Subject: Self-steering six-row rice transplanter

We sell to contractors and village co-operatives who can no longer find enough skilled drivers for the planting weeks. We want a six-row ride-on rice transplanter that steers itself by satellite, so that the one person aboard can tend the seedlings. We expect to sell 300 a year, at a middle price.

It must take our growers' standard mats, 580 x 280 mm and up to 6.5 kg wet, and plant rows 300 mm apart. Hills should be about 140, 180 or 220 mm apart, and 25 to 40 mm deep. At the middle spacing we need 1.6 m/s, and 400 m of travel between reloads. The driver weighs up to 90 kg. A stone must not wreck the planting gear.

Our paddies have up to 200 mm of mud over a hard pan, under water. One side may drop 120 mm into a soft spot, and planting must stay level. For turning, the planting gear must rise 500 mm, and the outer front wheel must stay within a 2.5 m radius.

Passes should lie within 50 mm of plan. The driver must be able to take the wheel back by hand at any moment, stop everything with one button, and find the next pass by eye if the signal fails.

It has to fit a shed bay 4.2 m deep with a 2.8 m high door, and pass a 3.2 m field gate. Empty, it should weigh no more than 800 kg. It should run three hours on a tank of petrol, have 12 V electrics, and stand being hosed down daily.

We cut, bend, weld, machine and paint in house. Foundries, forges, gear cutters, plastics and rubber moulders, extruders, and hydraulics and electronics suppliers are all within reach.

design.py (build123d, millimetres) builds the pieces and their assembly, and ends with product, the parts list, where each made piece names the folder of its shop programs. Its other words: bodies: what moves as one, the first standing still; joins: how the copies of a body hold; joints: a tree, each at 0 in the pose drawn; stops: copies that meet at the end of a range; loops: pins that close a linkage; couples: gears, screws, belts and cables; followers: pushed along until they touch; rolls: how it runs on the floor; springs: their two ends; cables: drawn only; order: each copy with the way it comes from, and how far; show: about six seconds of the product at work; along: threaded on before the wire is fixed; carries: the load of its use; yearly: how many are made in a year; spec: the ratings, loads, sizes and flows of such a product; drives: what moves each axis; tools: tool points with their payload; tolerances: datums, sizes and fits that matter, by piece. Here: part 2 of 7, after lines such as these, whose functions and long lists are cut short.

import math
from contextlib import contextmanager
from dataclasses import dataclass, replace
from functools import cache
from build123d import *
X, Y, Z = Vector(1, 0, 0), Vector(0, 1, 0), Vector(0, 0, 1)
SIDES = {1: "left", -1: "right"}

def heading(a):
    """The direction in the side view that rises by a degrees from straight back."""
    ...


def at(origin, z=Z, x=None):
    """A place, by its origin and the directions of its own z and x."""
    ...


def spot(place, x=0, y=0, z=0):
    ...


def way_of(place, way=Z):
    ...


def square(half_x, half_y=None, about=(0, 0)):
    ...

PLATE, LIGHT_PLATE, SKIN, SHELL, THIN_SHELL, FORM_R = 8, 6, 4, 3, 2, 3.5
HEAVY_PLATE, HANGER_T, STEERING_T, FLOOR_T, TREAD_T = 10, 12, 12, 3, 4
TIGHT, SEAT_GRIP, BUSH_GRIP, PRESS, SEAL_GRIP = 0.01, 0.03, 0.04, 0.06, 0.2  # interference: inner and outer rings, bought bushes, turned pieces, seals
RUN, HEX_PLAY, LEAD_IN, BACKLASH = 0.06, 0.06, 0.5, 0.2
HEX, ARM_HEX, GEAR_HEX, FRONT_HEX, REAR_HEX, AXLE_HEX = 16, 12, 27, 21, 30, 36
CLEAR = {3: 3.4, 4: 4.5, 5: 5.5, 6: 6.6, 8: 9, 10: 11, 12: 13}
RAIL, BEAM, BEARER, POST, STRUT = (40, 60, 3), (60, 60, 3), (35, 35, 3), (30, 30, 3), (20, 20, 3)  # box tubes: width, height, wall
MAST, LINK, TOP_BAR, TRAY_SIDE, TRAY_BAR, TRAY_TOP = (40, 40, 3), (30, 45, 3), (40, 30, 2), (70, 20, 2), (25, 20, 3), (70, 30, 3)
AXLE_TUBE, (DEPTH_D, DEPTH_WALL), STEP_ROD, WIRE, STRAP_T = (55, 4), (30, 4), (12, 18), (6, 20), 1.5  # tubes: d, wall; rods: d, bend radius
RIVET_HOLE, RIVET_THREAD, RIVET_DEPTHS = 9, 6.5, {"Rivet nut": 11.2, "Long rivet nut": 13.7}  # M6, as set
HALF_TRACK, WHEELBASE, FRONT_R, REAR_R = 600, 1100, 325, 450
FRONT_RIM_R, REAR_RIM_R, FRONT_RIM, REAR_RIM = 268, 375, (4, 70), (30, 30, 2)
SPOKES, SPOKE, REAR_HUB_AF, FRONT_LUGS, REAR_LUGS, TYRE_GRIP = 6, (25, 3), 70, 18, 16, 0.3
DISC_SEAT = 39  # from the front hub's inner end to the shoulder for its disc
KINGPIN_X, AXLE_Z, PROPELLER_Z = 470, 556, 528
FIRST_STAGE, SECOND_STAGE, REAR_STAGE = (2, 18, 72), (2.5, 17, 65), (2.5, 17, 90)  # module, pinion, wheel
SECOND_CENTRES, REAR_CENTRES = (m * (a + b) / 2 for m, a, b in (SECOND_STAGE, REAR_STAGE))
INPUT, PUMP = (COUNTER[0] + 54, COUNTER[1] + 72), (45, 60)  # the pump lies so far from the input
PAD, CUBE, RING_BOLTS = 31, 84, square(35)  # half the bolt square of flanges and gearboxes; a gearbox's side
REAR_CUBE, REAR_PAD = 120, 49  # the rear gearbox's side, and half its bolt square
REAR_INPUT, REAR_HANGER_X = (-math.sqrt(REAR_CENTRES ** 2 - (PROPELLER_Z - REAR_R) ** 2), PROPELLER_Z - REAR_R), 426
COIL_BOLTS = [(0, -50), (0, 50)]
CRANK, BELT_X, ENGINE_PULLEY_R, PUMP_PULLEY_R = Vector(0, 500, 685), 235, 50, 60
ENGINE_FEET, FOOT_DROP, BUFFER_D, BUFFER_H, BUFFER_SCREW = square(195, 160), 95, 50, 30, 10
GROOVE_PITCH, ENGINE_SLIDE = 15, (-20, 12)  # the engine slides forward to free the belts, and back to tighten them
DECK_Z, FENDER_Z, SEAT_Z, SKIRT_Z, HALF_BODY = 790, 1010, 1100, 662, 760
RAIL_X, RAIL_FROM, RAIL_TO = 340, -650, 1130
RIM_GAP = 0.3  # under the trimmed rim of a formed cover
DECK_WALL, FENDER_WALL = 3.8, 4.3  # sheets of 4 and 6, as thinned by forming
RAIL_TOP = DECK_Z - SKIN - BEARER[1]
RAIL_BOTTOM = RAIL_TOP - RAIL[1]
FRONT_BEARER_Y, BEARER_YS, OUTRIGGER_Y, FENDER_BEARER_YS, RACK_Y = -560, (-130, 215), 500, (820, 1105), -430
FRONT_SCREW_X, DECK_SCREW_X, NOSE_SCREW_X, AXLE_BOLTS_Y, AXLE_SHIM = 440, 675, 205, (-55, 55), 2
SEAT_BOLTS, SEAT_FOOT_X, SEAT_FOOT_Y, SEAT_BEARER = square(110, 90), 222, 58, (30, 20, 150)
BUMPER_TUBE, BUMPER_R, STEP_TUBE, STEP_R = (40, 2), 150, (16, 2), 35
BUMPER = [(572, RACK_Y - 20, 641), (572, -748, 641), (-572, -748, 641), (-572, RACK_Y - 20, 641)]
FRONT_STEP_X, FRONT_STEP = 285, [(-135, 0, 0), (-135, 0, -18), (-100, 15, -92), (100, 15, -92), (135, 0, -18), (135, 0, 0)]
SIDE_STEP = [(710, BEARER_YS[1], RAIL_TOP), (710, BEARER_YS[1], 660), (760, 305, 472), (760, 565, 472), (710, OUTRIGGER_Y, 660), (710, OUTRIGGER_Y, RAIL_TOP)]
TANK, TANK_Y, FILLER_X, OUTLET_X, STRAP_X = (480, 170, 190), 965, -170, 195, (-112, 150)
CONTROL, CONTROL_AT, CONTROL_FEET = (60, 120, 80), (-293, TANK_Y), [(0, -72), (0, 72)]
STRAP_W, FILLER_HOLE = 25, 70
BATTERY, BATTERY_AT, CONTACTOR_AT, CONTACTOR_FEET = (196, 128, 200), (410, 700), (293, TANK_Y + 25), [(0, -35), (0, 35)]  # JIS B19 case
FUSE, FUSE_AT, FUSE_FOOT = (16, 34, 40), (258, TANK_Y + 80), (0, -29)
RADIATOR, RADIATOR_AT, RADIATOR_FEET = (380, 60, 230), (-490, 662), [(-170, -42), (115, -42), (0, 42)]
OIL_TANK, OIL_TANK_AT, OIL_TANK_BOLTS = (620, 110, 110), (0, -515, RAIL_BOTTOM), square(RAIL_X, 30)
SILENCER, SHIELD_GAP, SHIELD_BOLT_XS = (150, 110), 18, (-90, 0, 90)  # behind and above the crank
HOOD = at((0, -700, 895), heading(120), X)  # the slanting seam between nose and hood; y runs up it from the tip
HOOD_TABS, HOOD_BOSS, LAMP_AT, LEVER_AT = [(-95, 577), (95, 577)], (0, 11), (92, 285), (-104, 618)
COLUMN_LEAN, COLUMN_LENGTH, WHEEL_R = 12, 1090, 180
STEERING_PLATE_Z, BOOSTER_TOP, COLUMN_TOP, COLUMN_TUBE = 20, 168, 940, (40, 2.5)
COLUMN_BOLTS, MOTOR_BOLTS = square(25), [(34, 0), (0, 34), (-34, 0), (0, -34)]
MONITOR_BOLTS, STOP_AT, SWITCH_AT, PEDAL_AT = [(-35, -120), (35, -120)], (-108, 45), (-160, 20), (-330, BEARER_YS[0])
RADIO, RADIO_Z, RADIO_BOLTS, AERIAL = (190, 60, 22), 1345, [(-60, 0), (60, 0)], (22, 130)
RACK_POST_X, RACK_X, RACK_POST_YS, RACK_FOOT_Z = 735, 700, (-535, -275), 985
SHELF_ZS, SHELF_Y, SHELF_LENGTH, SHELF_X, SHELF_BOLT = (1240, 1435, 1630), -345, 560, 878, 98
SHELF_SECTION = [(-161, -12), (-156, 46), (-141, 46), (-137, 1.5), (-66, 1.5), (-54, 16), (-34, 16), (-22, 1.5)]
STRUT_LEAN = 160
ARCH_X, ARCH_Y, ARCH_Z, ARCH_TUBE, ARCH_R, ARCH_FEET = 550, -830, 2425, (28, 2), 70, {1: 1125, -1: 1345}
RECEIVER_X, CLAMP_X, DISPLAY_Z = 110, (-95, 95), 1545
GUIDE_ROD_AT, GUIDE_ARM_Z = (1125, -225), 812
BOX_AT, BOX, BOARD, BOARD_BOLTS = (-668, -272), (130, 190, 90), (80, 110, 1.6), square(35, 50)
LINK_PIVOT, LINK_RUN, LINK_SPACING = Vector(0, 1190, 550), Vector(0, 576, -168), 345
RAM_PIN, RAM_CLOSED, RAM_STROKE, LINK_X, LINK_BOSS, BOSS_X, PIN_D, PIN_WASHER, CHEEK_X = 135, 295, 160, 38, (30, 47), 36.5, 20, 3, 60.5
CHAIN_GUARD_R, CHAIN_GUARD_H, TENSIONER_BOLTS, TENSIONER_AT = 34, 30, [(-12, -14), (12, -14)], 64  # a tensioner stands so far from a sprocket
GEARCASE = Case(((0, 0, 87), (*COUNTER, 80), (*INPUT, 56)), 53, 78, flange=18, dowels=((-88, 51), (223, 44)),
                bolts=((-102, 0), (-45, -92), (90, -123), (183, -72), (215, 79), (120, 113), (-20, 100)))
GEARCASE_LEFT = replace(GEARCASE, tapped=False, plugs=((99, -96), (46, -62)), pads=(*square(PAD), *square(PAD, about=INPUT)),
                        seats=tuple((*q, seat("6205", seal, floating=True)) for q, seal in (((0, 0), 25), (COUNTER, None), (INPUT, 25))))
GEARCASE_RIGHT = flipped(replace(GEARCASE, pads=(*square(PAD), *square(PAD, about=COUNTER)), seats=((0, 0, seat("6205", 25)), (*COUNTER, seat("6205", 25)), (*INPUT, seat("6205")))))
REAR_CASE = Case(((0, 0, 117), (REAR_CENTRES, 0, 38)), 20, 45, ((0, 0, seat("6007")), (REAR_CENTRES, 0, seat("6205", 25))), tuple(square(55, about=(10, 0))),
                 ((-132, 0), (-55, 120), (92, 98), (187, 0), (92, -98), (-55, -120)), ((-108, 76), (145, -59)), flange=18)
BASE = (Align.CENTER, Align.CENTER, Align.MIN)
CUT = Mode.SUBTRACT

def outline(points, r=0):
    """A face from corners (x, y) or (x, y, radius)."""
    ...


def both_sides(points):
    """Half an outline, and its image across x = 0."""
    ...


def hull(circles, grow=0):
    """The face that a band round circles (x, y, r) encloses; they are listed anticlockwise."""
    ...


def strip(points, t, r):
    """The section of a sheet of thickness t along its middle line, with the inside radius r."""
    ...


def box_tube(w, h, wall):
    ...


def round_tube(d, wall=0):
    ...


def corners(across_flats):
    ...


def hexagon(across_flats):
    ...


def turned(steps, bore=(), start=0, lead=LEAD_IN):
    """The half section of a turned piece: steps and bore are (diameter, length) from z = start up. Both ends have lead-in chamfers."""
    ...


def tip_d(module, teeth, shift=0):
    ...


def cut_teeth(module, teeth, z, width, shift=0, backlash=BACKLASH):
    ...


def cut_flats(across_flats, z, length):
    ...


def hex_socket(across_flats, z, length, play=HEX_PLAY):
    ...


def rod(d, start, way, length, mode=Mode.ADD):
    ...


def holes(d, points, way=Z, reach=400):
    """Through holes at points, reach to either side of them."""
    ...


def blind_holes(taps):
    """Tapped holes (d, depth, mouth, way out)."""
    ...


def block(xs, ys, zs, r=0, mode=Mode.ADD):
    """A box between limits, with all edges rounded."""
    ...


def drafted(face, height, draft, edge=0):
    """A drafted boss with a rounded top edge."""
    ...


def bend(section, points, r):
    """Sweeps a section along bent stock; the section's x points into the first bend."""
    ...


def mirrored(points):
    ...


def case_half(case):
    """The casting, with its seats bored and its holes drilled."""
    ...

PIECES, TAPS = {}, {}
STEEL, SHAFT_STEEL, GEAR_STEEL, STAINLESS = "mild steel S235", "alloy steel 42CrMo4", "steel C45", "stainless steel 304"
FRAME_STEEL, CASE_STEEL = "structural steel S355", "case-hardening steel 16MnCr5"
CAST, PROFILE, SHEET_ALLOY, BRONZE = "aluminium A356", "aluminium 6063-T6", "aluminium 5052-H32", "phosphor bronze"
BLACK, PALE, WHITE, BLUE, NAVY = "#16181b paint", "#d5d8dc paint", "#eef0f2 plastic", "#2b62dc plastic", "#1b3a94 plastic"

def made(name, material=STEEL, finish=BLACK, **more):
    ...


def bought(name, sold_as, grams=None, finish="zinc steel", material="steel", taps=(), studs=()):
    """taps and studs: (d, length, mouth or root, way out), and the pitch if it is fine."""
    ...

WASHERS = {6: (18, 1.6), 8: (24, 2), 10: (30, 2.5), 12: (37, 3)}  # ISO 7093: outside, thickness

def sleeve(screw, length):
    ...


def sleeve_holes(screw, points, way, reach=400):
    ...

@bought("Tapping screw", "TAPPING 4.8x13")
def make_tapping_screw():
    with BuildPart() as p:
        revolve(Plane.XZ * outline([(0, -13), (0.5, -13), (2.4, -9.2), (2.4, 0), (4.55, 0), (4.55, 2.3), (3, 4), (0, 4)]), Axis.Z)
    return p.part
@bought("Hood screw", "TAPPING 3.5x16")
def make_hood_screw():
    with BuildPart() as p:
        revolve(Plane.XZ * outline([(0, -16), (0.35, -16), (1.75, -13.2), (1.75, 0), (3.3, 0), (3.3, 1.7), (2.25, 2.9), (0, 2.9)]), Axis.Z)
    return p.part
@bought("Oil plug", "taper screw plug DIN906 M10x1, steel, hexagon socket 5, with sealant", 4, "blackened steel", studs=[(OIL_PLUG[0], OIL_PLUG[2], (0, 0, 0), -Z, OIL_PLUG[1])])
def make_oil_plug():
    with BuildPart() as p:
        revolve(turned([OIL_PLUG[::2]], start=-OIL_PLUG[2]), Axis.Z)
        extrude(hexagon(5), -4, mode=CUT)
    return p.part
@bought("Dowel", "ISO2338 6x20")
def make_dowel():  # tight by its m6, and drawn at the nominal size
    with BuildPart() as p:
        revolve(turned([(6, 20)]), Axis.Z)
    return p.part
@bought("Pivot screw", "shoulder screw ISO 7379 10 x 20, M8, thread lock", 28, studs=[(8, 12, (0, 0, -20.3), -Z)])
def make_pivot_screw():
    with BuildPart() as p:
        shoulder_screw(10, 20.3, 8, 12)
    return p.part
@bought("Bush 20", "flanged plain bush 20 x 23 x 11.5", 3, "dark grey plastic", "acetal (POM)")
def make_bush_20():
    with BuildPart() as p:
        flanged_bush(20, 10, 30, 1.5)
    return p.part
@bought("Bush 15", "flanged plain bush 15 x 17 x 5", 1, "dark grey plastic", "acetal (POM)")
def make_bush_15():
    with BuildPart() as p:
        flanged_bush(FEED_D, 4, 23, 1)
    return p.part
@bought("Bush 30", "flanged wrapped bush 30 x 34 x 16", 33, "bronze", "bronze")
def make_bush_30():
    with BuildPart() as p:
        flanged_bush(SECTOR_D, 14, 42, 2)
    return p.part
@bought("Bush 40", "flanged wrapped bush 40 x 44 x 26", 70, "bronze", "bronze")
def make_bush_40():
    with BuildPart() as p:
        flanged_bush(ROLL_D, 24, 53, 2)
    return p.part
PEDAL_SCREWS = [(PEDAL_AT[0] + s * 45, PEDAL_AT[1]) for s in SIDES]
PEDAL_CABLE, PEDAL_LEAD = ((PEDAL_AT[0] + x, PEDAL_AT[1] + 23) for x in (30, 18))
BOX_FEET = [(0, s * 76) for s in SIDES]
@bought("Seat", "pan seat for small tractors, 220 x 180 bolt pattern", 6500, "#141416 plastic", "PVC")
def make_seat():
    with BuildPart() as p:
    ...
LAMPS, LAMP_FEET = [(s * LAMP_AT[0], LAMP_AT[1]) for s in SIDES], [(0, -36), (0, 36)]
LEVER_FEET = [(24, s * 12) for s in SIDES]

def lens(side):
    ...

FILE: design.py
@made("Left lens", "PC", "#d9e2f2 plastic")
def make_left_lens():
    with BuildPart() as p:
        lens(1)
    return p.part


@made("Right lens", "PC", "#d9e2f2 plastic")
def make_right_lens():
    with BuildPart() as p:
        lens(-1)
    return p.part


@bought("Headlamp", "LED lamp module 12 V 10 W, 60 mm", 160, "chrome", "aluminium")
def make_headlamp():
    with BuildPart() as p:
        Cylinder(10, 50, align=BASE)
        with Locations(at((0, 25, 58), -Y)):
            Cone(14, 28, 50, align=BASE)
        extrude(hull([(x, y, 11) for x, y in LAMP_FEET]), 3)
        holes(CLEAR[6], LAMP_FEET, reach=5)
    return p.part


CONSOLE_H = 145


def console_body(inset):
    return drafted(outline(square(56 - inset, 54 - inset), 42 - inset), CONSOLE_H - inset, 2, 6 - inset)


@made("Column shroud", "ASA", "#566068 plastic")
def make_column_shroud():
    with BuildPart() as p:
        add(console_body(0))
        add(console_body(SHELL), mode=CUT)
        holes(24, [(0, 0)])
        holes(CLEAR[6], MOTOR_BOLTS)
    return p.part


@made("Bumper", finish=PALE)
def make_bumper():
    with BuildPart() as p:
        bend(round_tube(*BUMPER_TUBE), BUMPER, BUMPER_R)
    return p.part


@made("Bumper stay")
def make_bumper_stay():
    _, y, z = BUMPER[1]
    with BuildPart() as p:
        extrude(outline([(y, z - 16), (RAIL_FROM + 10, z - 16, 30), (RAIL_FROM + 70, RAIL_BOTTOM, 10), (RAIL_FROM + 70, RAIL_BOTTOM + 40, 5), (RAIL_FROM + 10, RAIL_BOTTOM + 40, 5), (RAIL_FROM - 40, z + 16, 20), (y, z + 16)]), LIGHT_PLATE)
        holes(BUMPER_TUBE[0] + 0.1, [(y, z)])
    return p.part


@made("Front step", FRAME_STEEL, PALE)
def make_front_step():
    with BuildPart() as p:
        bend(round_tube(STEP_ROD[0]), FRONT_STEP, STEP_ROD[1])
    return p.part


@made("Left side step", FRAME_STEEL, PALE)
def make_left_side_step():
    with BuildPart() as p:
        bend(round_tube(*STEP_TUBE), SIDE_STEP, STEP_R)
    return p.part


@made("Right side step", FRAME_STEEL, PALE)
def make_right_side_step():
    with BuildPart() as p:
        bend(round_tube(*STEP_TUBE), mirrored(SIDE_STEP), STEP_R)
    return p.part


# ---------------------------------------------------------------- Wheels
def tyre_section(half):
    """Two lips reach down the rim's sides."""
    return outline(half + [(r, -z, *corner) for r, z, *corner in reversed(half)])


@bought("Front tyre", "solid lug tyre 650 x 84, bonded to its rim", 7800, "#1d1b19 rubber", "rubber")
def make_front_tyre():
    seat_r, lip_r, half = FRONT_RIM_R + FRONT_RIM[0] / 2 - TYRE_GRIP, FRONT_RIM_R - FRONT_RIM[0], FRONT_RIM[1] / 2 + 0.1
    with BuildPart() as p:
        revolve(Plane.XZ * tyre_section([(seat_r, half), (lip_r, half), (lip_r, 41), (FRONT_R - 22, 38, 14)]), Axis.Z)
        lug = outline([(seat_r + 8, -24), (FRONT_R, -9), (FRONT_R, 9), (seat_r + 8, 24)])
        extrude([Rot(0, 0, 360 * k / FRONT_LUGS) * Pos(0, 0, -42 if k % 2 else -14) * lug for k in range(FRONT_LUGS)], 56)
    return p.part


@made("Front rim", finish="#35322e paint")
def make_front_rim():
    with BuildPart() as p:
        with BuildSketch(Plane.XZ), Locations((FRONT_RIM_R, 0)):
            Rectangle(*FRONT_RIM)
        revolve(axis=Axis.Z)
    return p.part


@made("Wheel disc", finish="#35322e paint")
def make_wheel_disc():
    with BuildPart() as p:
        with BuildSketch():
            Circle(FRONT_RIM_R - FRONT_RIM[0] / 2 - 0.1)
            Circle(22.6, mode=CUT)
            with PolarLocations(165, 6):
                Circle(20, mode=CUT)
        extrude(amount=PLATE)
    return p.part


@made("Front hub", finish="#35322e paint")
def make_front_hub():
    with BuildPart() as p:
        revolve(turned([(58, DISC_SEAT), (45, 54 - DISC_SEAT)]), Axis.Z)
        hex_socket(FRONT_HEX, 0, 54)
    return p.part


@bought("Rear tyre", "paddy lug tyre 900 x 50, bonded to its rim", 8500, "#1d1b19 rubber", "rubber")
def make_rear_tyre():
    seat_r, lip_r, half = REAR_RIM_R + REAR_RIM[0] / 2 - TYRE_GRIP, REAR_RIM_R + 5, REAR_RIM[1] / 2 + 0.1
    with BuildPart() as p:
        revolve(Plane.XZ * tyre_section([(seat_r, half), (lip_r, half), (lip_r, 25), (REAR_R - 28, 20, 10)]), Axis.Z)
        lug = outline([(seat_r + 15, -38), (REAR_R, -8), (REAR_R, 8), (seat_r + 15, 38)])
        paddle = outline([(seat_r + 3, -16), (REAR_R - 8, 0), (REAR_R - 8, 10), (seat_r + 3, 2)])
        extrude([Rot(0, 0, 360 * k / REAR_LUGS) * lug for k in range(REAR_LUGS)], 16, both=True)
        extrude([Rot(0, 0, 360 * k / REAR_LUGS) * paddle for k in range(REAR_LUGS)], 55, both=True)
    return p.part


@made("Rear rim")
def make_rear_rim():
    with BuildPart() as p:
        revolve(Plane.XZ * Pos(REAR_RIM_R, 0) * box_tube(*REAR_RIM), Axis.Z)
    return p.part


@made("Spoke", FRAME_STEEL)
def make_spoke():
    with BuildPart() as p:
        extrude(round_tube(*SPOKE), REAR_RIM_R - REAR_RIM[0] / 2 - REAR_HUB_AF / 2 - 0.3)
    return p.part


@made("Rear hub")
def make_rear_hub():
    with BuildPart() as p:
        extrude(hexagon(REAR_HUB_AF), 30, both=True)
        hex_socket(REAR_HEX, -30, 60)
    return p.part


# ---------------------------------------------------------------- Spare seedling racks
RACK_BOLT_ZS = (RAIL_BOTTOM - 45, RAIL_BOTTOM - 15, RAIL_BOTTOM + 75)
GUIDE_ARM = [(0, 0, 0), (60, 0, 0), (GUIDE_ROD_AT[0] - RACK_POST_X - 100, GUIDE_ROD_AT[1] - RACK_Y, 0), (GUIDE_ROD_AT[0] - RACK_POST_X - 30, GUIDE_ROD_AT[1] - RACK_Y, 0)]


@made("Rack mast")
def make_rack_mast():
    with BuildPart() as p:
        extrude(Pos(0, 0, RAIL_BOTTOM - 65) * box_tube(*MAST), RACK_FOOT_Z + 30 - RAIL_BOTTOM + 65)
        sleeve_holes(10, [(0, 0, z) for z in RACK_BOLT_ZS], X)
    return p.part


@made("Mast sleeve", FRAME_STEEL)
def make_mast_sleeve():
    with BuildPart() as p:
        sleeve(10, MAST[0])
    return p.part


@made("Post sleeve", FRAME_STEEL)
def make_post_sleeve():
    with BuildPart() as p:
        sleeve(8, POST[0])
    return p.part


@made("Rack foot")
def make_rack_foot():
    with BuildPart() as p:
        extrude(box_tube(*POST), RACK_POST_YS[1] - RACK_POST_YS[0] + 44)
    return p.part


POST_BOLTS = {1: [ARCH_FEET[1]], -1: [ARCH_FEET[-1], DISPLAY_Z]}


def rack_post(top, side):
    foot = RACK_FOOT_Z + POST[1] / 2
    extrude(Pos(0, 0, foot) * box_tube(*POST), top - foot)
    sleeve_holes(8, [(0, 0, z) for z in POST_BOLTS[side]], X)


@made("Right rack post")
def make_right_rack_post():
    with BuildPart() as p:
        rack_post(SHELF_ZS[2] + 6, -1)
    return p.part


@made("Left rack post")
def make_left_rack_post():
    with BuildPart() as p:
        rack_post(SHELF_ZS[1] + 6, 1)
    return p.part


STRUT_RISE = SHELF_ZS[2] - SHELF_ZS[1] - 61
RACK_BAR_FROM = -640


def leaning(section, run, rise):
    """A tube along z whose ends are mitred to lie level when it leans by run over rise."""
    length, level = math.hypot(run, rise), Vector(0, -run, rise)
    extrude(Pos(0, 0, -50) * box_tube(*section), length + 100)
    split(bisect_by=Plane((0, 0, 0), z_dir=level))
    split(bisect_by=Plane((0, 0, length), z_dir=-level))


@made("Rack strut")
def make_rack_strut():
    with BuildPart() as p:
        leaning(STRUT, STRUT_LEAN, STRUT_RISE)
    return p.part


@made("Rack bar")
def make_rack_bar():
    with BuildPart() as p:
        extrude(box_tube(*POST), 420)
    return p.part


@made("Shelf arm")
def make_shelf_arm():
    start = RACK_X + POST[0] / 2 - SHELF_X
    with BuildPart() as p:
        extrude(Pos(0, 0, start) * box_tube(*STRUT), 130 - start)
        holes(RIVET_HOLE, [(STRUT[0] / 2, 0, s * SHELF_BOLT) for s in SIDES], X, 5)
    return p.part


@made("Shelf", "ASA", "#f1ede4 plastic")
def make_shelf():
    with BuildPart() as p:
        extrude(Plane.XZ * strip(both_sides(SHELF_SECTION), SHELL, FORM_R), SHELF_LENGTH / 2, both=True)
        split(bisect_by=Plane.XY)
        holes(7, [(s * SHELF_BOLT, y - SHELF_Y) for s in SIDES for y in RACK_POST_YS])
    return p.part


RACK_COVER, RACK_COVER_BOLTS = (185, 80, 62), [(-70, 0), (70, 0)]


@made("Rack plate")
def make_rack_plate():
    with BuildPart() as p:
        extrude(outline(square(205, 85), 15), LIGHT_PLATE)
        holes(6, RACK_COVER_BOLTS)
    return p.part


def rack_cover_body(inset, below=0):
    grow = below * math.tan(math.radians(8)) - inset
    return drafted(Pos(0, 0, -below) * outline(square(RACK_COVER[0] + 18 + grow, RACK_COVER[1] + grow), 45 + grow), RACK_COVER[2] - inset + below, 8, 18 - inset)


@made("Rack cover", "ASA", BLUE)
def make_rack_cover():
    with BuildPart() as p:
        add(rack_cover_body(0))
        add(rack_cover_body(THIN_SHELL, 10), mode=CUT)
        split(bisect_by=Plane.XY.offset(RIM_GAP))
        holes(7, RACK_COVER_BOLTS)
    return p.part


def standoff(name, length):
    extrude(hexagon(10), length)
    rod(6, (0, 0, 0), -Z, 8)
    blind_holes(TAPS[name])


@bought("Cover standoff", "hexagon standoff M6 x 60, male and female", 36, taps=[(6, 14, (0, 0, 60), Z)], studs=[(6, 8, (0, 0, 0), -Z)])
def make_cover_standoff():
    with BuildPart() as p:
        standoff("Cover standoff", 60)
    return p.part


@bought("Guard standoff", "hexagon standoff M6 x 30, male and female", 19, taps=[(6, 14, (0, 0, CHAIN_GUARD_H), Z)], studs=[(6, 8, (0, 0, 0), -Z)])
def make_guard_standoff():
    with BuildPart() as p:
        standoff("Guard standoff", CHAIN_GUARD_H)
    return p.part


@made("Guide arm", FRAME_STEEL)
def make_guide_arm():
    with BuildPart() as p:
        bend(round_tube(STEP_ROD[0]), GUIDE_ARM, STEP_ROD[1])
    return p.part


@made("Guide socket", finish=PALE)
def make_guide_socket():
    with BuildPart() as p:
        Box(20, 20, 30)
        holes(10.2, [(0, 0)])
        rod(6, (0, 0, 0), X, 10, CUT)
    return p.part


@made("Guide rod", finish="#a9a79c paint")
def make_guide_rod():
    with BuildPart() as p:
        extrude(round_tube(10), 580)
    return p.part


# ---------------------------------------------------------------- Guidance kit
def arch_leg(side):
    z, x = ARCH_FEET[side], RACK_X - (POST[0] + ARCH_TUBE[0]) / 2
    return [(side * ARCH_X, ARCH_Y, ARCH_Z - 18), (side * ARCH_X, ARCH_Y, z), (side * x, RACK_POST_YS[0] - 75, z), (side * x, RACK_POST_YS[1] + 30, z)]


def leg(side):
    points = arch_leg(side)
    bend(round_tube(*ARCH_TUBE), points, ARCH_R)
    sleeve_holes(8, [(points[-1][0], y, ARCH_FEET[side]) for y in RACK_POST_YS], X, 20)


@made("Left arch leg")
def make_left_arch_leg():
    with BuildPart() as p:
        leg(1)
    return p.part


@made("Right arch leg")
def make_right_arch_leg():
    with BuildPart() as p:
        leg(-1)
    return p.part


@made("Arch sleeve", FRAME_STEEL)
def make_arch_sleeve():
    with BuildPart() as p:
        sleeve(8, ARCH_TUBE[0])
    return p.part


@made("Arch bar")
def make_arch_bar():
    with BuildPart() as p:
        extrude(round_tube(*ARCH_TUBE), ARCH_X + 22, both=True)
    return p.part


TEE_SCREWS = (0, -45)


@bought("Pipe joint", "tee joint for 28 mm pipe, tapped for two set screws", 140, BLACK, taps=[(6, 7, (0, 21, z), Y) for z in TEE_SCREWS])
def make_pipe_joint():
    with BuildPart() as p:
        rod(35, (-22, 0, 0), X, 44)
        rod(34, (0, 0, 0), -Z, 65)
        for z in TEE_SCREWS:
            rod(14, (0, 0, z), Y, 21)
            rod(6, (0, 0, z), Y, 21, CUT)
        holes(ARCH_TUBE[0], [(0, 0, 0)], X)
        rod(ARCH_TUBE[0], (0, 0, -18), -Z, 50, CUT)
    return p.part


@bought("Pipe clamp", "pipe clamp for 28 mm pipe, DIN 3015", 90, "aluminium", "aluminium", [(6, 14, (0, s * 22, 20), Z) for s in SIDES])
def make_pipe_clamp():
    with BuildPart() as p:
        block((-15, 15), (-31, 31), (-24, 20), 2)
        holes(ARCH_TUBE[0], [(0, 0, 0)], X)
        blind_holes(TAPS["Pipe clamp"])
    return p.part


RECEIVER_BOLTS = square(35, 40)


@made("Receiver plate", SHEET_ALLOY, "aluminium")
def make_receiver_plate():
    with BuildPart() as p:
        extrude(outline(square(135, 62, (-15, 0)), 10), 4)
        holes(CLEAR[6], [(x, s * 22) for x in CLAMP_X for s in SIDES] + RECEIVER_BOLTS)
    return p.part


@bought("Receiver", "RTK GNSS receiver with antenna and inertial unit, CAN, 12 V 4 W", 750, "#c9d3d2 plastic", "ASA", [(6, 12, (x, y, 0), -Z) for x, y in RECEIVER_BOLTS])
def make_receiver():
    with BuildPart() as p:
        block((-55, 55), (-50, 50), (0, 20))
        add(drafted(Pos(0, 0, 16) * outline(square(72, 58), 16), 44, 4, 9))
        rod(18, (65, 0, 36), X, 25)  # M12 plug
        blind_holes(TAPS["Receiver"])
    return p.part


DISPLAY = at((175, 130, 60), heading(20), X)  # from the foot of its arm


@made("Radio plate")
def make_radio_plate():
    with BuildPart() as p:
        extrude(outline(square((RACK_POST_YS[1] - RACK_POST_YS[0] - POST[0]) / 2, RADIO[1] / 2)), SHELL)
        holes(CLEAR[6], RADIO_BOLTS)
    return p.part


@bought("Radio modem", "radio modem for RTK corrections, with aerial, 12 V 2 W, IP65", 380, "black plastic", "ABS", [(6, 12, (x, y, 0), Z) for x, y in RADIO_BOLTS])
def make_radio_modem():
    with BuildPart() as p:
        block(*((-v / 2, v / 2) for v in RADIO[:2]), (-RADIO[2], 0), 4)
        with Locations(at((0, RADIO[1] / 2, -RADIO[2] / 2), Y)):
            add(revolve(turned([(12, 45), (AERIAL[0], AERIAL[1] - 45)], lead=3), Axis.Z, mode=Mode.PRIVATE))
        blind_holes(TAPS["Radio modem"])
    return p.part


@bought("Display arm", "double ball mounting arm, 220 mm", 520, "black plastic", "aluminium", [(8, 16, (0, 0, 0), -X)], [(8, 10, DISPLAY.position, way_of(DISPLAY))])
def make_display_arm():
    elbow, wrist = Vector(30, 0, 22), spot(DISPLAY, z=-28)
    with BuildPart() as p:
        rod(30, (0, 0, 0), X, 34)
        with Locations(elbow, wrist):
            Sphere(21)
        with Locations(Plane(elbow, z_dir=wrist - elbow)):
            Cylinder(16, (wrist - elbow).length, align=BASE)
        rod(26, wrist, way_of(DISPLAY), 28)
        rod(8, DISPLAY.position, way_of(DISPLAY), 10)
        blind_holes(TAPS["Display arm"])
    return p.part


@bought("Display", "7 inch guidance terminal, CAN, 12 V 10 W", 800, "#14171f plastic", "PC", [(8, 13, (0, 0, 0), -Z)])
def make_display():
    with BuildPart() as p:
        block((-80, 80), (-56, 56), (0, 30), 8)
        block((-68, 68), (-44, 44), (28, 31), mode=CUT)
        blind_holes(TAPS["Display"])
    return p.part


LID_BOLTS, GLANDS = square(BOX[0] / 2 - 9, BOX[1] / 2 - 9), [(-38, 46), (-19, 68), (0, 46), (19, 68), (38, 46)]
BOX_BOSSES = [(4, 12, (x, y, BOX[2] - 4), Z) for x, y in LID_BOLTS] + [(3, 9, (x, y, 14), Z) for x, y in BOARD_BOLTS]
PLUG_XS, PLUG_Y = (-28, -13.5, 2.3, 16.8, 27.7), -30  # receiver, display, column, angle sensor, supply


@bought("Controller box", "die-cast enclosure 190 x 130 x 90, IP66", 720, "#3d474b paint", "aluminium", BOX_BOSSES + [(16, 8, (x, -BOX[1] / 2, z), -Y, 1.5) for x, z in GLANDS])
def make_controller_box():
    with BuildPart() as p:
        extrude(outline(square(BOX[0] / 2, BOX[1] / 2), 9), BOX[2] - 4)
        extrude(Pos(0, 0, 3) * outline(square(BOX[0] / 2 - 3, BOX[1] / 2 - 3), 6), BOX[2], mode=CUT)
        block((-52, 52), (-BOX[1] / 2, 8 - BOX[1] / 2), (0, BOX[2] - 4))  # the wall is thick where it is tapped for the glands
        for d, _, mouth, _ in BOX_BOSSES:
            rod(15 if d == 4 else 7, mouth, -Z, mouth[2])
        blind_holes(TAPS["Controller box"])
        holes(CLEAR[6], BOX_FEET)
    return p.part


@bought("Controller lid", "lid with gasket for die-cast enclosure 190 x 130", 260, "#3d474b paint", "aluminium")
def make_controller_lid():
    with BuildPart() as p:
        add(drafted(outline(square(BOX[0] / 2, BOX[1] / 2), 9), 4, 2, 2))
        holes(CLEAR[4], LID_BOLTS)
    return p.part


@bought("Cable gland", "cable gland M16 x 1.5 with sealing ring, cable 4.5 to 10 mm, nylon, IP68", 6, "black plastic", "PA6", studs=[(16, 8, (0, 0, 0), -Z, 1.5)])
def make_cable_gland():
    with BuildPart() as p:
        revolve(turned([(16, 13.5), (18.5, 17.5)], start=-8), Axis.Z)
        for z, length in ((0, 4), (7, 9)):
            extrude(Pos(0, 0, z) * hexagon(19), length)
        holes(10, [(0, 0)])
    return p.part


@bought("Sealing washer", "NYLON M6")
def make_sealing_washer():
    with BuildPart() as p:
        revolve(turned([(12, WASHERS[6][1])], 6.4, lead=0), Axis.Z)
    return p.part


@made("Steering board", "FR4", "green")
def make_steering_board():
    with BuildPart() as p:
        Box(*BOARD, align=BASE)
        holes(3.2, BOARD_BOLTS)
    return p.part


@bought("Steering wheel", "three-spoke steering wheel 360 mm, hexagon hub", 1300, "#191a1c plastic", "PP")
def make_steering_wheel():
    rise = COLUMN_LENGTH - COLUMN_TOP - 68
    with BuildPart() as p:
        revolve(Plane.XZ * outline([(0, 0), (28, 0), (44, 42, 8), (0, 42)]), Axis.Z)
        for a in (90, 205, 335):
            extrude(Rot(0, 0, a) * (Plane.XZ * hull([(18, 22, 10), (WHEEL_R - 16, rise, 7)])), 14, both=True)
        revolve(Plane.XZ * hull([(WHEEL_R - 14, rise + z, 14) for z in (-1, 1)]), Axis.Z)
        hex_socket(HEX, 0, 24)
        holes(CLEAR[8], [(0, 0)])
        rod(22, (0, 0, 30), Z, 20, CUT)
    return p.part


@bought("Monitor", "instrument panel with warning lamps and key switch, 12 V 3 W", 600, "#6d7a84 plastic", "ASA", [(6, 12, (x, y, 0), Z) for x, y in MONITOR_BOLTS])
def make_monitor():
    with BuildPart() as p:
        extrude(Plane.YZ * outline([(-62, 0), (-62, -52, 10), (-170, -62, 40), (-232, -42, 12), (-228, -12, 10), (-150, 0)]), 90, both=True)
        extrude(outline(both_sides([(88, -60, 10), (75, -234, 45)])), -80, mode=Mode.INTERSECT)
        blind_holes(TAPS["Monitor"])
    return p.part


LEVER_UNIT, PEDAL_UNIT = "friction control lever with neutral detent and twin potentiometer", "brake pedal unit with return spring, parking latch and start switch"
LEVER_PIVOT = spot(HOOD, *LEVER_AT, 28)
LEVER_GRIP = Vector(-175, -250, 1405) - LEVER_PIVOT


@bought("Lever base", LEVER_UNIT, 320, BLACK)
def make_lever_base():
    with BuildPart() as p:
        extrude(Plane.YZ * outline([(-25, 0), (25, 0), (25, 50, 22), (-25, 50, 22)]), 15, both=True)
        extrude(outline(square(16, 22, (17, 0)), 4), 3)
        holes(12, [(0, 0, 28)], X)
        holes(CLEAR[6], LEVER_FEET)
    return p.part


@bought("Speed lever", LEVER_UNIT, 260, BLACK)
def make_speed_lever():
    with BuildPart() as p:
        bend(round_tube(12 - RUN), [(15, 0, 0), (LEVER_GRIP.X, 0, 0), (LEVER_GRIP.X, 5, 70), LEVER_GRIP - Z * 45, LEVER_GRIP + Z * 50], 22)
        for x in (15.1, -18.1):
            rod(22, (x, 0, 0), X, 3)
        rod(10, (0, 0, 0), X, 17)
    return p.part


@bought("Lever grip", "push-on lever grip for 12 mm rod", 60, "#e2402c plastic", "PVC")
def make_lever_grip():
    with BuildPart() as p:
        revolve(Plane.XZ * outline([(0, -5), (12, -5), (30, 22, 14), (15, 50, 12), (32, 78, 12), (20, 102, 8), (0, 102)]), Axis.Z)
        rod(11.85, (0, 0, -5), Z, 55, CUT)
    return p.part


@bought("Pedal base", PEDAL_UNIT, 500, BLACK)
def make_pedal_base():
    with BuildPart() as p:
        extrude(outline(square(58, 28), 8), 3)
        extrude(Plane.YZ * outline([(-20, 0), (20, 0), (20, 50, 18), (-20, 50, 18)]), 25, both=True)
        block((-8.2, 8.2), (-25, 25), (8, 60), mode=CUT)
        holes(12, [(0, 0, 30)], X)
        holes(CLEAR[6], [(x - PEDAL_AT[0], 0) for x, _ in PEDAL_SCREWS])
    return p.part


@bought("Brake pedal", PEDAL_UNIT, 420, BLACK)
def make_brake_pedal():
    with BuildPart() as p:
        extrude(Plane.YZ * hull([(0, 0, 14), (-60, 90, 9)]), 8, both=True)
        rod(12 - RUN, (-25, 0, 0), X, 50)
        extrude(at((0, -55, 92), heading(45), X) * outline(square(40, 28), 8), 10)
    return p.part


# ---------------------------------------------------------------- Frame
BEAM_Z = RAIL_BOTTOM - BEAM[1] / 2
DRIVE_X = -GEARCASE.depth - CUBE / 2  # the line of the propeller shaft
REAR_SHAFT = Vector(0, WHEELBASE + REAR_INPUT[0], REAR_R + REAR_INPUT[1])
VALVE_X, VALVE_BOLTS, SEAT_FEET = 270, [(-30, 0), (30, 0)], square(SEAT_FOOT_X, SEAT_FOOT_Y)


def bearer(section, start, end, nut_zs):
    """A tube across the machine; its own x points up, and its top is drilled for rivet nuts."""
    extrude(Pos(0, 0, start) * box_tube(*section), end - start)
    holes(RIVET_HOLE, [(section[0] / 2, 0, z) for z in nut_zs], X, 5)


@made("Frame rail", FRAME_STEEL)
def make_frame_rail():
    with BuildPart() as p:
        extrude(Pos(0, 0, RAIL_FROM) * box_tube(*RAIL), RAIL_TO - RAIL_FROM)
        sleeve_holes(12, [(0, 0, y) for y in AXLE_BOLTS_Y], X)
        holes(RIVET_HOLE, [(0, RAIL[1] / 2, OIL_TANK_AT[1] + y) for _, y in OIL_TANK_BOLTS[1:3]], Y, 5)
    return p.part


@made("Rail sleeve", FRAME_STEEL)
def make_rail_sleeve():
    with BuildPart() as p:
        sleeve(12, RAIL[0])
    return p.part


@made("Rail gusset")
def make_rail_gusset():
    with BuildPart() as p:
        extrude(outline([(0, 6 - BEAM[1]), (0, 40, 5), (-170, 40, 10), (-170, 8, 10), (-20, 6 - BEAM[1], 10)]), LIGHT_PLATE)
    return p.part


@made("Front bearer")
def make_front_bearer():
    with BuildPart() as p:
        bearer(BEARER, -490, 490, [s * x for s in SIDES for x in (FRONT_SCREW_X, NOSE_SCREW_X)])
    return p.part


@made("Deck bearer")
def make_deck_bearer():
    with BuildPart() as p:
        bearer(BEARER, -730, 730, [-DECK_SCREW_X, *(x for x, _ in PEDAL_SCREWS), 0, DECK_SCREW_X])
    return p.part


@made("Outrigger")
def make_outrigger():
    with BuildPart() as p:
        bearer(BEARER, SEAT_FOOT_X + SEAT_BEARER[0] / 2, 730, [DECK_SCREW_X])
    return p.part


@made("Seat bearer")
def make_seat_bearer():
    with BuildPart() as p:
        Box(*SEAT_BEARER)
        holes(8, [(0, 0, s * SEAT_FOOT_Y) for s in SIDES], Y)
    return p.part


FLOORS = {"Front floor": (200, 510, FRONT_BEARER_Y, BEARER_YS[0]), "Middle floor": (-720, 720, *BEARER_YS), "Side floor": (270, 720, BEARER_YS[1], OUTRIGGER_Y)}  # its sides, and the bearers at its ends


def floor_plate(name):
    """Carries the deck where people stand. It lies flush in the corner radii of two bearers."""
    left, right, front, rear = FLOORS[name]
    extrude(outline(square((right - left) / 2, (rear - front - BEARER[1]) / 2 + 0.25), 5), FLOOR_T)


@made("Front floor")
def make_front_floor():
    with BuildPart() as p:
        floor_plate("Front floor")
    return p.part


@made("Middle floor")
def make_middle_floor():
    with BuildPart() as p:
        floor_plate("Middle floor")
        extrude(outline(square(24, 15, (PEDAL_CABLE[0], PEDAL_CABLE[1] - sum(BEARER_YS) / 2)), 6), FLOOR_T, mode=CUT)
    return p.part


@made("Side floor")
def make_side_floor():
    with BuildPart() as p:
        floor_plate("Side floor")
    return p.part


@made("Fender bearer")
def make_fender_bearer():
    with BuildPart() as p:
        bearer(POST, -700, 700, [-DECK_SCREW_X, DECK_SCREW_X])
    return p.part


@made("Fender post")
def make_fender_post():
    with BuildPart() as p:
        extrude(box_tube(*POST), FENDER_Z - FENDER_WALL - POST[0] - RAIL_TOP)
    return p.part


@made("Rack bearer")
def make_rack_bearer():
    with BuildPart() as p:
        extrude(box_tube(*RAIL), RACK_POST_X - MAST[0] / 2 - 10, both=True)
    return p.part


@made("Rack flange")
def make_rack_flange():
    with BuildPart() as p:
        extrude(outline(both_sides([(27, -37), (27, 37), (18, RACK_BOLT_ZS[-1] - BEAM_Z + 18)]), 5), HEAVY_PLATE)
        holes(10, [(0, z - BEAM_Z) for z in RACK_BOLT_ZS])
    return p.part


@made("Rear beam", FRAME_STEEL)
def make_rear_beam():
    with BuildPart() as p:
        bearer(BEAM, -REAR_HANGER_X, REAR_HANGER_X, [VALVE_X + x for x, _ in VALVE_BOLTS])
    return p.part


def rear_case_place(side, x=0):
    """On the rear axle, z outward, x toward the pinion."""
    return at((side * x, WHEELBASE, REAR_R), X * side, Vector(0, *REAR_INPUT))


@made("Rear hanger")
def make_rear_hanger():
    with BuildPart() as p:
        extrude(outline([(-95, -85), (90, -85), (90, 90), (45, 252), (-45, 252), (-165, 110), (-165, 40)], 20), HANGER_T)
        holes(66, [REAR_INPUT])
        for d, points in ((CLEAR[8], REAR_CASE.pads), (6, [(REAR_CENTRES + x, y) for x, y in COIL_BOLTS])):
            holes(d, [(q.Y - WHEELBASE, q.Z - REAR_R) for q in (spot(rear_case_place(1), *point) for point in points)])
    return p.part


@made("Hanger gusset")
def make_hanger_gusset():
    with BuildPart() as p:
        extrude(outline([(0, 0), (180, 0), (180, -15, 8), (22, -235, 8), (0, -235)]), PLATE / 2, both=True)
    return p.part

@made("Rear gearbox plate")
def make_rear_gearbox_plate():  # welded to the front and the underside of the beam, where one seam runs round it and the tower plate
    y, z, half = WHEELBASE - BEAM[0] / 2 - REAR_SHAFT.Y, BEAM_Z - REAR_SHAFT.Z, REAR_CUBE / 2 + 3
    with BuildPart() as p:
        extrude(outline([(-half, -half, 10), (half, -half, 10), (y + BEAM[0] - 10, z - BEAM[1] / 2), (y, z - BEAM[1] / 2), (y, z + 25), (-half, half + 5, 20)]), PLATE)
        holes(36, [(0, 0)])
        holes(8, square(REAR_PAD))
    return p.part


@made("Tower plate")
def make_tower_plate():
    y, z = WHEELBASE + BEAM[0] / 2 - LINK_PIVOT.Y, BEAM_Z - LINK_PIVOT.Z
    with BuildPart() as p:
        extrude(outline([(-28, -30, 20), (32, -30, 25), (32, LINK_SPACING + 30, 25), (-28, LINK_SPACING + 30, 20), (y - 55, z + 60, 20), (y - 55, z + 30), (y, z + 30), (y, z - 30), (y - 40, z - 30), (y - 40, z - 45, 5)]), PLATE)
        holes(PIN_D + 0.2, [(0, 0), (0, LINK_SPACING)])
        holes(6, [(0, LINK_SPACING / 2)])  # the left one holds the lift prop
    return p.part


CRADLE_Z = CRANK.Z - FOOT_DROP - BUFFER_H


@made("Engine cradle")
def make_engine_cradle():
    x = RAIL_X - (RAIL[0] + LIGHT_PLATE) / 2
    with BuildPart() as p:
        extrude(Plane.XZ * strip(both_sides([(-x, RAIL_TOP - 12 - CRADLE_Z), (-x, -LIGHT_PLATE / 2)]), LIGHT_PLATE, 8), 40, both=True)
        extrude([hull([(x, y, CLEAR[BUFFER_SCREW] / 2) for y in ENGINE_SLIDE]) for x, _ in ENGINE_FEET[:2]], 20, both=True, mode=CUT)
    return p.part


@made("Seat hoop", FRAME_STEEL)
def make_seat_hoop():
    with BuildPart() as p:
        top = SEAT_Z - DECK_Z - PLATE - LIGHT_PLATE / 2
        extrude(Plane.XZ * strip(both_sides([(SEAT_FOOT_X + 14, LIGHT_PLATE / 2), (SEAT_FOOT_X - 36, LIGHT_PLATE / 2), (150, top)]), LIGHT_PLATE, 14), SEAT_BEARER[2] / 2, both=True)
        holes(CLEAR[8], SEAT_FEET)
    return p.part


@made("Seat plate")
def make_seat_plate():
    with BuildPart() as p:
        extrude(outline(square(130, 115), 20), PLATE)
        holes(8, SEAT_BOLTS)
    return p.part


STRAP_FOOT = 24  # from what a strap holds to its screws
TANK_TRAY_NUTS = [(x, s * (TANK[1] / 2 + STRAP_FOOT)) for x in STRAP_X for s in SIDES] + [(CONTROL_AT[0], y) for _, y in CONTROL_FEET] + [(CONTACTOR_AT[0], CONTACTOR_AT[1] - TANK_Y + y) for _, y in CONTACTOR_FEET]
TANK_TRAY_NUTS += [(FUSE_AT[0], FUSE_AT[1] - TANK_Y + FUSE_FOOT[1])]
SIDE_TRAY_NUTS = [(0, s * (BATTERY[1] / 2 + STRAP_FOOT)) for s in SIDES]


@made("Tank tray")
def make_tank_tray():
    with BuildPart() as p:
        extrude(outline(both_sides([(RAIL_X, -85), (RAIL_X, 85), (180, 128), (95, 128), (80, 95)]) + [(-180, -128), (180, -128)], 6), 3)
        holes(RIVET_HOLE, TANK_TRAY_NUTS)
    return p.part


@made("Side tray")
def make_side_tray():
    with BuildPart() as p:
        extrude(outline(square(110, 102), 10), 4)
        holes(RIVET_HOLE, SIDE_TRAY_NUTS)
    return p.part


@made("Radiator tray")
def make_radiator_tray():
    front, inner = OUTRIGGER_Y + BEARER[1] / 2 - RADIATOR_AT[1], RAIL[0] / 2 - RAIL_X - RADIATOR_AT[0]
    with BuildPart() as p:
        extrude(outline([(inner, front), (inner, 56), (-30, 56), (-55, 30), (-214, 30), (-214, front)], 10), 4)
        extrude(outline(square(130, 30, (-30, -88)), 20), 4, mode=CUT)  # lets air up to the core
        holes(RIVET_HOLE, RADIATOR_FEET)
    return p.part


@made("End stop")
def make_end_stop():
    with BuildPart() as p:
        extrude(outline(both_sides([(35, 0), (25, 45, 8)])), 4)
    return p.part


def strap_line(width, height):
    x, z = (width + STRAP_T) / 2 + 0.1, STRAP_T / 2
    return both_sides([(-x - STRAP_FOOT - 11, z), (-x, z), (-x, height + z)])


def strap(width, height):
    extrude(Plane.YZ * strip(strap_line(width, height), STRAP_T, STRAP_T), STRAP_W / 2, both=True)
    holes(7, [(0, s * (width / 2 + STRAP_FOOT)) for s in SIDES])


@made("Tank strap", finish="zinc steel")
def make_tank_strap():
    with BuildPart() as p:
        strap(*TANK[1:])
    return p.part


@made("Battery strap", finish="zinc steel")
def make_battery_strap():
    with BuildPart() as p:
        strap(*BATTERY[1:])
    return p.part


FILLER_TOP, FILLER_D, FILLER_THREAD = FENDER_Z - RAIL_TOP + 2, 56, (4, 16)  # the thread: pitch, length
FILLER_SPIGOT, NECK_H = 40, 20


def tank_body(inset):
    with BuildPart() as p:
        block(*((-v / 2 + inset, v / 2 - inset) for v in TANK[:2]), (inset, TANK[2] - inset), 25 - inset)
        rod(FILLER_D - 2 * inset, (FILLER_X, 0, 100), Z, FILLER_TOP - 100 - inset)
        fillet([e for e in p.edges().filter_by(GeomType.CIRCLE) if (e.arc_center - Vector(FILLER_X, 0, TANK[2] - inset)).length < 0.1], 6 + inset)
    return p.part


@made("Fuel tank", "HDPE", "black plastic")
def make_fuel_tank():
    with BuildPart() as p:
        add(tank_body(0))
        add(tank_body(SKIN), mode=CUT)
        rod(FILLER_SPIGOT, (FILLER_X, 0, FILLER_TOP), -Z, 10, CUT)
        rod(12, (OUTLET_X, 0, TANK[2] - 10), Z, 20, CUT)  # for the fuel line
    return p.part


@bought("Filler neck", "spin-weld filler neck 56 x 4, HDPE", 26, "black plastic", "HDPE", studs=[(FILLER_D, FILLER_THREAD[1], (0, 0, NECK_H - FILLER_THREAD[1]), Z, FILLER_THREAD[0])])
def make_filler_neck():
    with BuildPart() as p:
        revolve(turned([(FILLER_SPIGOT, SKIN), (FILLER_D, NECK_H)], FILLER_SPIGOT - 4, -SKIN), Axis.Z)
    return p.part


@bought("Fuel cap", "screw fuel cap 56 x 4 with gasket and roll-over vent", 30, "black plastic", "PA6", [(FILLER_D, FILLER_THREAD[1], (0, 0, -FILLER_THREAD[1]), -Z, FILLER_THREAD[0])])
def make_fuel_cap():
    with BuildPart() as p:
        revolve(turned([(68, FILLER_THREAD[1] + 4)], [(FILLER_D, FILLER_THREAD[1]), (0, 4)], -FILLER_THREAD[1]), Axis.Z)
        with PolarLocations(38, 10):
            Hole(6)
    return p.part


@bought("Filler collar", "rubber filler neck collar 56 x 90", 20, "black rubber", "rubber NBR")
def make_filler_collar():  # keeps spilt petrol on top of the fender
    with BuildPart() as p:
        revolve(turned([(90, 4)], FILLER_D - 1), Axis.Z)
    return p.part


@bought("Tank grommet", "fuel tank grommet for a 12 mm hole and 7 mm hose", 2, "black rubber", "rubber NBR")
def make_tank_grommet():
    with BuildPart() as p:
        revolve(turned([(12.8, 8), (18, 3)], 7, -8), Axis.Z)
    return p.part


@bought("Battery", "lead-acid starter battery 12 V 36 Ah, JIS B19, with 60 A terminal fuse", 9500, "#202225 plastic", "PP")
def make_battery():
    with BuildPart() as p:
        block(*((-v / 2, v / 2) for v in BATTERY[:2]), (0, BATTERY[2]), 4)
        for s in SIDES:
            rod(14, (s * 70, -35, BATTERY[2]), Z, 18)
    return p.part


@bought("Machine controller", "mobile machine controller 12 V 40 A with fuses: 3 H-bridges 10 A, 14 switched or PWM outputs, 16 inputs, separate logic supply, CAN, IP67", 700, "black plastic", "PA6-GF30")
def make_machine_controller():
    with BuildPart() as p:
        block(*((-v / 2, v / 2) for v in CONTROL[:2]), (0, CONTROL[2]), 2)
        extrude(outline(square(15, CONTROL[1] / 2 + 22), 6), 3)
        holes(CLEAR[6], CONTROL_FEET)
    return p.part


@bought("Radiator", "radiator 380 x 230 x 60, 15 kW, with oil cooler, expansion bottle and two fans 12 V 60 W", 7500, "#2a2c2e paint", "aluminium")
def make_radiator():  # the bottle is filled through the wheel arch
    half, face, height = RADIATOR[0] / 2, RADIATOR[1] / 2, RADIATOR[2]
    with BuildPart() as p:
        block((-half, half), (-face, face), (0, height), 2)
        extrude([hull([(x, y, 10), (0.9 * x, 0, 10)]) for x, y in RADIATOR_FEET], 3, dir=Z)
        for s in SIDES:
            middle = (s * half / 2, face, height / 2)
            rod(half - 4, middle, Y, 25)
            rod(half - 14, middle, Y, 25, CUT)
            rod(80, middle, Y, 45)
        rod(50, (-half - 20, face + 5, 60), Z, 75)
        rod(32, (-half - 20, face + 5, 135), Z, 14)
        holes(7, RADIATOR_FEET, reach=5)
    return p.part


@bought("Oil tank", "steel hydraulic tank 7 l with suction strainer, filler breather and sight glass, filled with 6 l", 8800, BLACK)
def make_oil_tank():
    length, width, height = OIL_TANK
    with BuildPart() as p:
        block((-length / 2, length / 2), (-width / 2, width / 2), (45 - height, 45), 10)
        extrude(outline(square(RAIL_X + 14, 44), 6), -3)
        for d, start, reach in ((32, 0, 60), (44, 48, 18)):  # filler, reached from under the bumper
            rod(d, Vector(250, -35, 10) + heading(155) * start, heading(155), reach)
        holes(CLEAR[6], OIL_TANK_BOLTS)
    return p.part


@bought("Main contactor", "contactor 12 V 80 A, normally open, coil 4 W with its own fuse, IP67", 300, "black plastic", "PA6-GF30")
def make_main_contactor():
    with BuildPart() as p:
        block((-22, 22), (-24, 24), (0, 70), 3)
        extrude(outline(square(12, 44), 5), 3)
        holes(CLEAR[6], CONTACTOR_FEET)
    return p.part


@bought("Fuse holder", "sealed blade fuse holder with mounting tab, IP67, with 20 A fuse ISO 8820-3", 25, "black plastic", "PA6-GF30")
def make_fuse_holder():  # guards the lead to the key switch and the steering motor; reached from behind, under the fender
    with BuildPart() as p:
        block(*((-v / 2, v / 2) for v in FUSE[:2]), (0, FUSE[2]), 2)
        extrude(hull([(0, 0, 7), (*FUSE_FOOT, 7)]), 3, dir=Z)
        holes(CLEAR[6], [FUSE_FOOT])
    return p.part


@bought("Lift valve", "lift valve, open centre, with two solenoids 12 V 20 W: raise, hold, lower; load check, relief 160 bar, G1/4", 2300, "steel")
def make_lift_valve():
    with BuildPart() as p:
        block((-40, 40), (-25, 25), (0, 44), 2)
        for s in SIDES:
            rod(36, (s * 19, 25, 22), Y, 55)
        holes(CLEAR[6], VALVE_BOLTS)
    return p.part


# ---------------------------------------------------------------- Engine and belt
ENGINE = "water-cooled twin petrol engine 620 cc, 13 kW at 3600 rpm, with electronic governor, starter, 40 A alternator and silencer"
HST = "hydrostatic transmission 21 cc, pump and motor, with spring-centred electric displacement control 12 V 18 W, charge and lift pump, neutral valve, spring-applied brake 60 N m and speed encoder"
SHIELD = at((0, SILENCER[0] + 50 + SHIELD_GAP, SILENCER[1]), Y)  # from the crank


@bought("Engine", ENGINE, 60500, "#85857c paint", "aluminium", [(6, 14, spot(SHIELD, x), Y) for x in SHIELD_BOLT_XS])
def make_engine():
    with BuildPart() as p:
        block((-130, 140), (-115, 115), (-85, 95), 25)  # crankcase
        block((-115, 115), (-70, 70), (80, 260), 12)  # cylinders and head
        block((-105, 105), (-55, 55), (250, 305), 20)  # rocker cover
        rod(190, (135, 0, 5), X, 50)  # flywheel housing
        rod(105, (-150, -130, 150), X, 130)  # alternator
        block((-110, -60), (-125, -60), (110, 170))
        rod(75, (20, -125, 75), X, 150)  # starter
        rod(110, (-90, 125, 265), X, 190)  # air cleaner
        rod(45, (0, 50, 240), Y, 60)
        rod(100, (-120, *SILENCER), X, 240)
        for x in SHIELD_BOLT_XS:
            rod(12, spot(SHIELD, x), -Y, SHIELD_GAP + 5)
        blind_holes(TAPS["Engine"])
        rod(40, (-60, 60, 135), Y, 70)
        rod(28, (60, 170, 100), heading(-50), 190)  # tail pipe
        for z, d in ((0, 110), (170, 85)):  # crank and water pump pulleys
            rod(d, (-110, 0, z), -X, 50)
        for y in (-160, 160):
            block((-215, 215), (y - 22, y + 22), (-FOOT_DROP, 8 - FOOT_DROP))
            block((-100, 100), (y / 2, y), (-FOOT_DROP, -60))
        holes(CLEAR[BUFFER_SCREW], [(x, y, -FOOT_DROP) for x, y in ENGINE_FEET], reach=10)
        rod(25.1, (100, 0, 0), X, 100, CUT)
    return p.part


@made("Heat shield", STAINLESS, "stainless steel")
def make_heat_shield():  # stands between the silencer and both the engine cover and the petrol hose
    with BuildPart() as p:
        extrude(Plane.XZ.offset(-35) * strip(both_sides([(135, -110), (135, STRAP_T / 2)]), STRAP_T, 2), 170, dir=-Y)
        holes(7, [(x, 0) for x in SHIELD_BOLT_XS])
    return p.part


@bought("Crankshaft", ENGINE, 500, "steel", taps=[(8, 22, (0, 0, 14.7), Z)])
def make_crankshaft():
    with BuildPart() as p:
        revolve(turned([(25, BELT_X - 115.1), (corners(HEX), 29.7)], start=100.1 - BELT_X), Axis.Z)
        cut_flats(HEX, -15, 30)
        blind_holes(TAPS["Crankshaft"])
    return p.part


@bought("Engine mount", "rubber buffer type C 50 x 30, M10, 60 Shore A", 125, "black rubber", "rubber", [(BUFFER_SCREW, 11, (0, 0, 0), -Z), (BUFFER_SCREW, 11, (0, 0, BUFFER_H), Z)])
def make_engine_mount():  # the left pair also carries the pull of the belts
    with BuildPart() as p:
        Cylinder(BUFFER_D / 2, BUFFER_H, align=BASE)
        blind_holes(TAPS["Engine mount"])
    return p.part


def pulley(r):
    """For two belts of section SPA, ISO 4183."""
    groove = [(r + 3, -6.5), (r - 11, -1.95), (r - 11, 1.95), (r + 3, 6.5)]
    half = [(0, -15), (20, -15), (20, -5), (r - 20, -5), (r - 16, -17.5), (r + 3, -17.5), *((x, z - GROOVE_PITCH / 2) for x, z in groove)]
    revolve(Plane.XZ * outline(half + [(x, -z) for x, z in reversed(half)]), Axis.Z)
    hex_socket(HEX, -15, 30)


@bought("Engine pulley", "V pulley SPA 100, two grooves, hexagon bore 16", 1200, "blackened steel", "cast iron")
def make_engine_pulley():
    with BuildPart() as p:
        pulley(ENGINE_PULLEY_R)
    return p.part


@bought("Pump pulley", "V pulley SPA 120, two grooves, hexagon bore 16", 1600, "blackened steel", "cast iron")
def make_pump_pulley():
    with BuildPart() as p:
        pulley(PUMP_PULLEY_R)
    return p.part


PUMP_SHAFT = Vector(0, INPUT[0] + PUMP[0], AXLE_Z + INPUT[1] + PUMP[1])


@bought("V-belt", "cogged narrow V-belt XPA 950", 110, "black rubber", "rubber")
def make_v_belt():
    wheels = [(0, 0, PUMP_PULLEY_R), ((CRANK - PUMP_SHAFT).length, 0, ENGINE_PULLEY_R)]
    with BuildPart() as p:
        sweep(Plane.XZ * outline([(-PUMP_PULLEY_R - 3, -6.48), (-PUMP_PULLEY_R + 7, -3.23), (-PUMP_PULLEY_R + 7, 3.23), (-PUMP_PULLEY_R - 3, 6.48)]), hull(wheels).outer_wire())
    return p.part


@bought("Hydrostatic unit", HST, 12500, "#6f7274 paint", "aluminium")
def make_hydrostatic_unit():
    with BuildPart() as p:
        extrude(outline(square(44), 10), 12)
        extrude(hull([(0, 0, 33), (*PUMP, 40)]), 120)
        block((-30, 25), (52, 85), (25, 85), 6)  # servo and valve block
        rod(60, (75, 45, 60), -Y, 95)  # oil filter
        for x, y in square(PAD):
            rod(17, (x, y, 12), Z, 120, CUT)
        holes(CLEAR[8], square(PAD))
        rod(30.1, (0, 0, 0), Z, 60, CUT)
        rod(25.1, (*PUMP, 60), Z, 70, CUT)
    return p.part


@bought("Motor shaft", HST, 280, "steel")
def make_motor_shaft():
    with BuildPart() as p:
        revolve(turned([(30, 57.6)], start=2.3), Axis.Z)
        hex_socket(HEX, 0, 27.3)
    return p.part


@bought("Pump shaft", HST, 360, "steel", taps=[(8, 22, (0, 0, 14.7), Z)])
def make_pump_shaft():
    start = GEARCASE.depth + 60.1 - BELT_X
    with BuildPart() as p:
        revolve(turned([(25, -15 - start), (corners(HEX), 29.7)], start=start), Axis.Z)
        cut_flats(HEX, -15, 30)
        blind_holes(TAPS["Pump shaft"])
    return p.part


# ---------------------------------------------------------------- Transmission
JOURNAL, AXLE_JOURNAL = 25 + TIGHT, 35 + TIGHT


@made("Left gearcase", CAST, "aluminium")
def make_left_gearcase():
    with BuildPart() as p:
        case_half(GEARCASE_LEFT)
    return p.part


@made("Right gearcase", CAST, "aluminium")
def make_right_gearcase():
    with BuildPart() as p:
        case_half(GEARCASE_RIGHT)
    return p.part


@made("Input pinion", CASE_STEEL, "steel")
def make_input_pinion():
    module, teeth, _ = FIRST_STAGE
    with BuildPart() as p:
        revolve(turned([(JOURNAL, 15), (30, 81), (tip_d(module, teeth), 22), (30, 3), (JOURNAL, 27), (corners(HEX), 25)], start=-68), Axis.Z)
        cut_teeth(module, teeth, 28, 22)
        cut_flats(HEX, 80, 25)
    return p.part


@made("Countershaft", CASE_STEEL, "steel")
def make_countershaft():
    module, teeth, _ = SECOND_STAGE
    with BuildPart() as p:
        revolve(turned([(corners(HEX), 31.5), (JOURNAL, 25.5), (32, 18), (tip_d(module, teeth), 28), (34, 37), (corners(GEAR_HEX), 23), (JOURNAL, 15)], start=-110), Axis.Z)
        cut_teeth(module, teeth, -35, 28)
        cut_flats(HEX, -110, 31.5)
        cut_flats(GEAR_HEX, 30, 23)
    return p.part


@made("Counter gear", CASE_STEEL, "steel")
def make_counter_gear():
    module, _, teeth = FIRST_STAGE
    with BuildPart() as p:
        revolve(turned([(tip_d(module, teeth), 18), (42, 4.9)], lead=0), Axis.Z)
        cut_teeth(module, teeth, 0, 18)
        hex_socket(GEAR_HEX, 0, 23)
    return p.part


@made("Ring gear", CASE_STEEL, "steel")
def make_ring_gear():
    module, _, teeth = SECOND_STAGE
    with BuildPart() as p:
        revolve(turned([(tip_d(module, teeth), 22)], 80 + RUN), Axis.Z)
        cut_teeth(module, teeth, 0, 22)
        holes(8, RING_BOLTS)
    return p.part


@bought("Differential", "bevel differential with lock, hexagon sockets 16", 2900, "blackened steel")
def make_differential():
    with BuildPart() as p:
        revolve(turned([(JOURNAL, 25), (32, 5), (80, 38), (116, 10), (76, 22), (32, 31), (JOURNAL, 25)], start=-78), Axis.Z)
        holes(CLEAR[8], RING_BOLTS)
        hex_socket(HEX, 35, 50)
        hex_socket(HEX, -85, 50)
    return p.part


@dataclass(frozen=True)
class Gearbox:
    """A bought right-angle gearbox."""
    ratio: int
    wheel_r: float
    grams: tuple  # case, wheel, pinion
    size: int = CUBE
    pad: float = PAD
    screw: int = 90  # length of its four M8
    rating: str = ""
    collar: float = 0  # diameter of the bearing that locates a pinion in its nose, drawn as one ring on it

    @property
    def nose(self):
        """From the middle to the mouth of a pinion's socket."""
        return self.size / 2 + 30


GEARBOXES = {"Take-off": Gearbox(1, 23, (2600, 370, 200)),
             "Rear": Gearbox(3, 48, (8600, 1500, 300), REAR_CUBE, REAR_PAD, 130, ", output 130 N m, 260 N m peak", 40),
             "Planting": Gearbox(2, 33, (2600, 700, 200))}
TAKE_OFF_BOX, REAR_BOX, PLANTING_BOX = GEARBOXES.values()
SPOT_FACE = 4  # depth of the screws' seats
for name, unit in GEARBOXES.items():
    sold_as = f"right-angle bevel gearbox {unit.ratio}:1, size {unit.size}, hollow hexagon shafts 16{unit.rating}"
    bought(f"{name} gearbox", sold_as, unit.grams[0], "#55595c paint", "cast iron")
    bought(f"{name} gearbox wheel", sold_as, unit.grams[1], "steel")
    bought(f"{name} gearbox pinion", sold_as, unit.grams[2], "steel", taps=[(6, 7, (0, 15, unit.nose - 8), Y)])
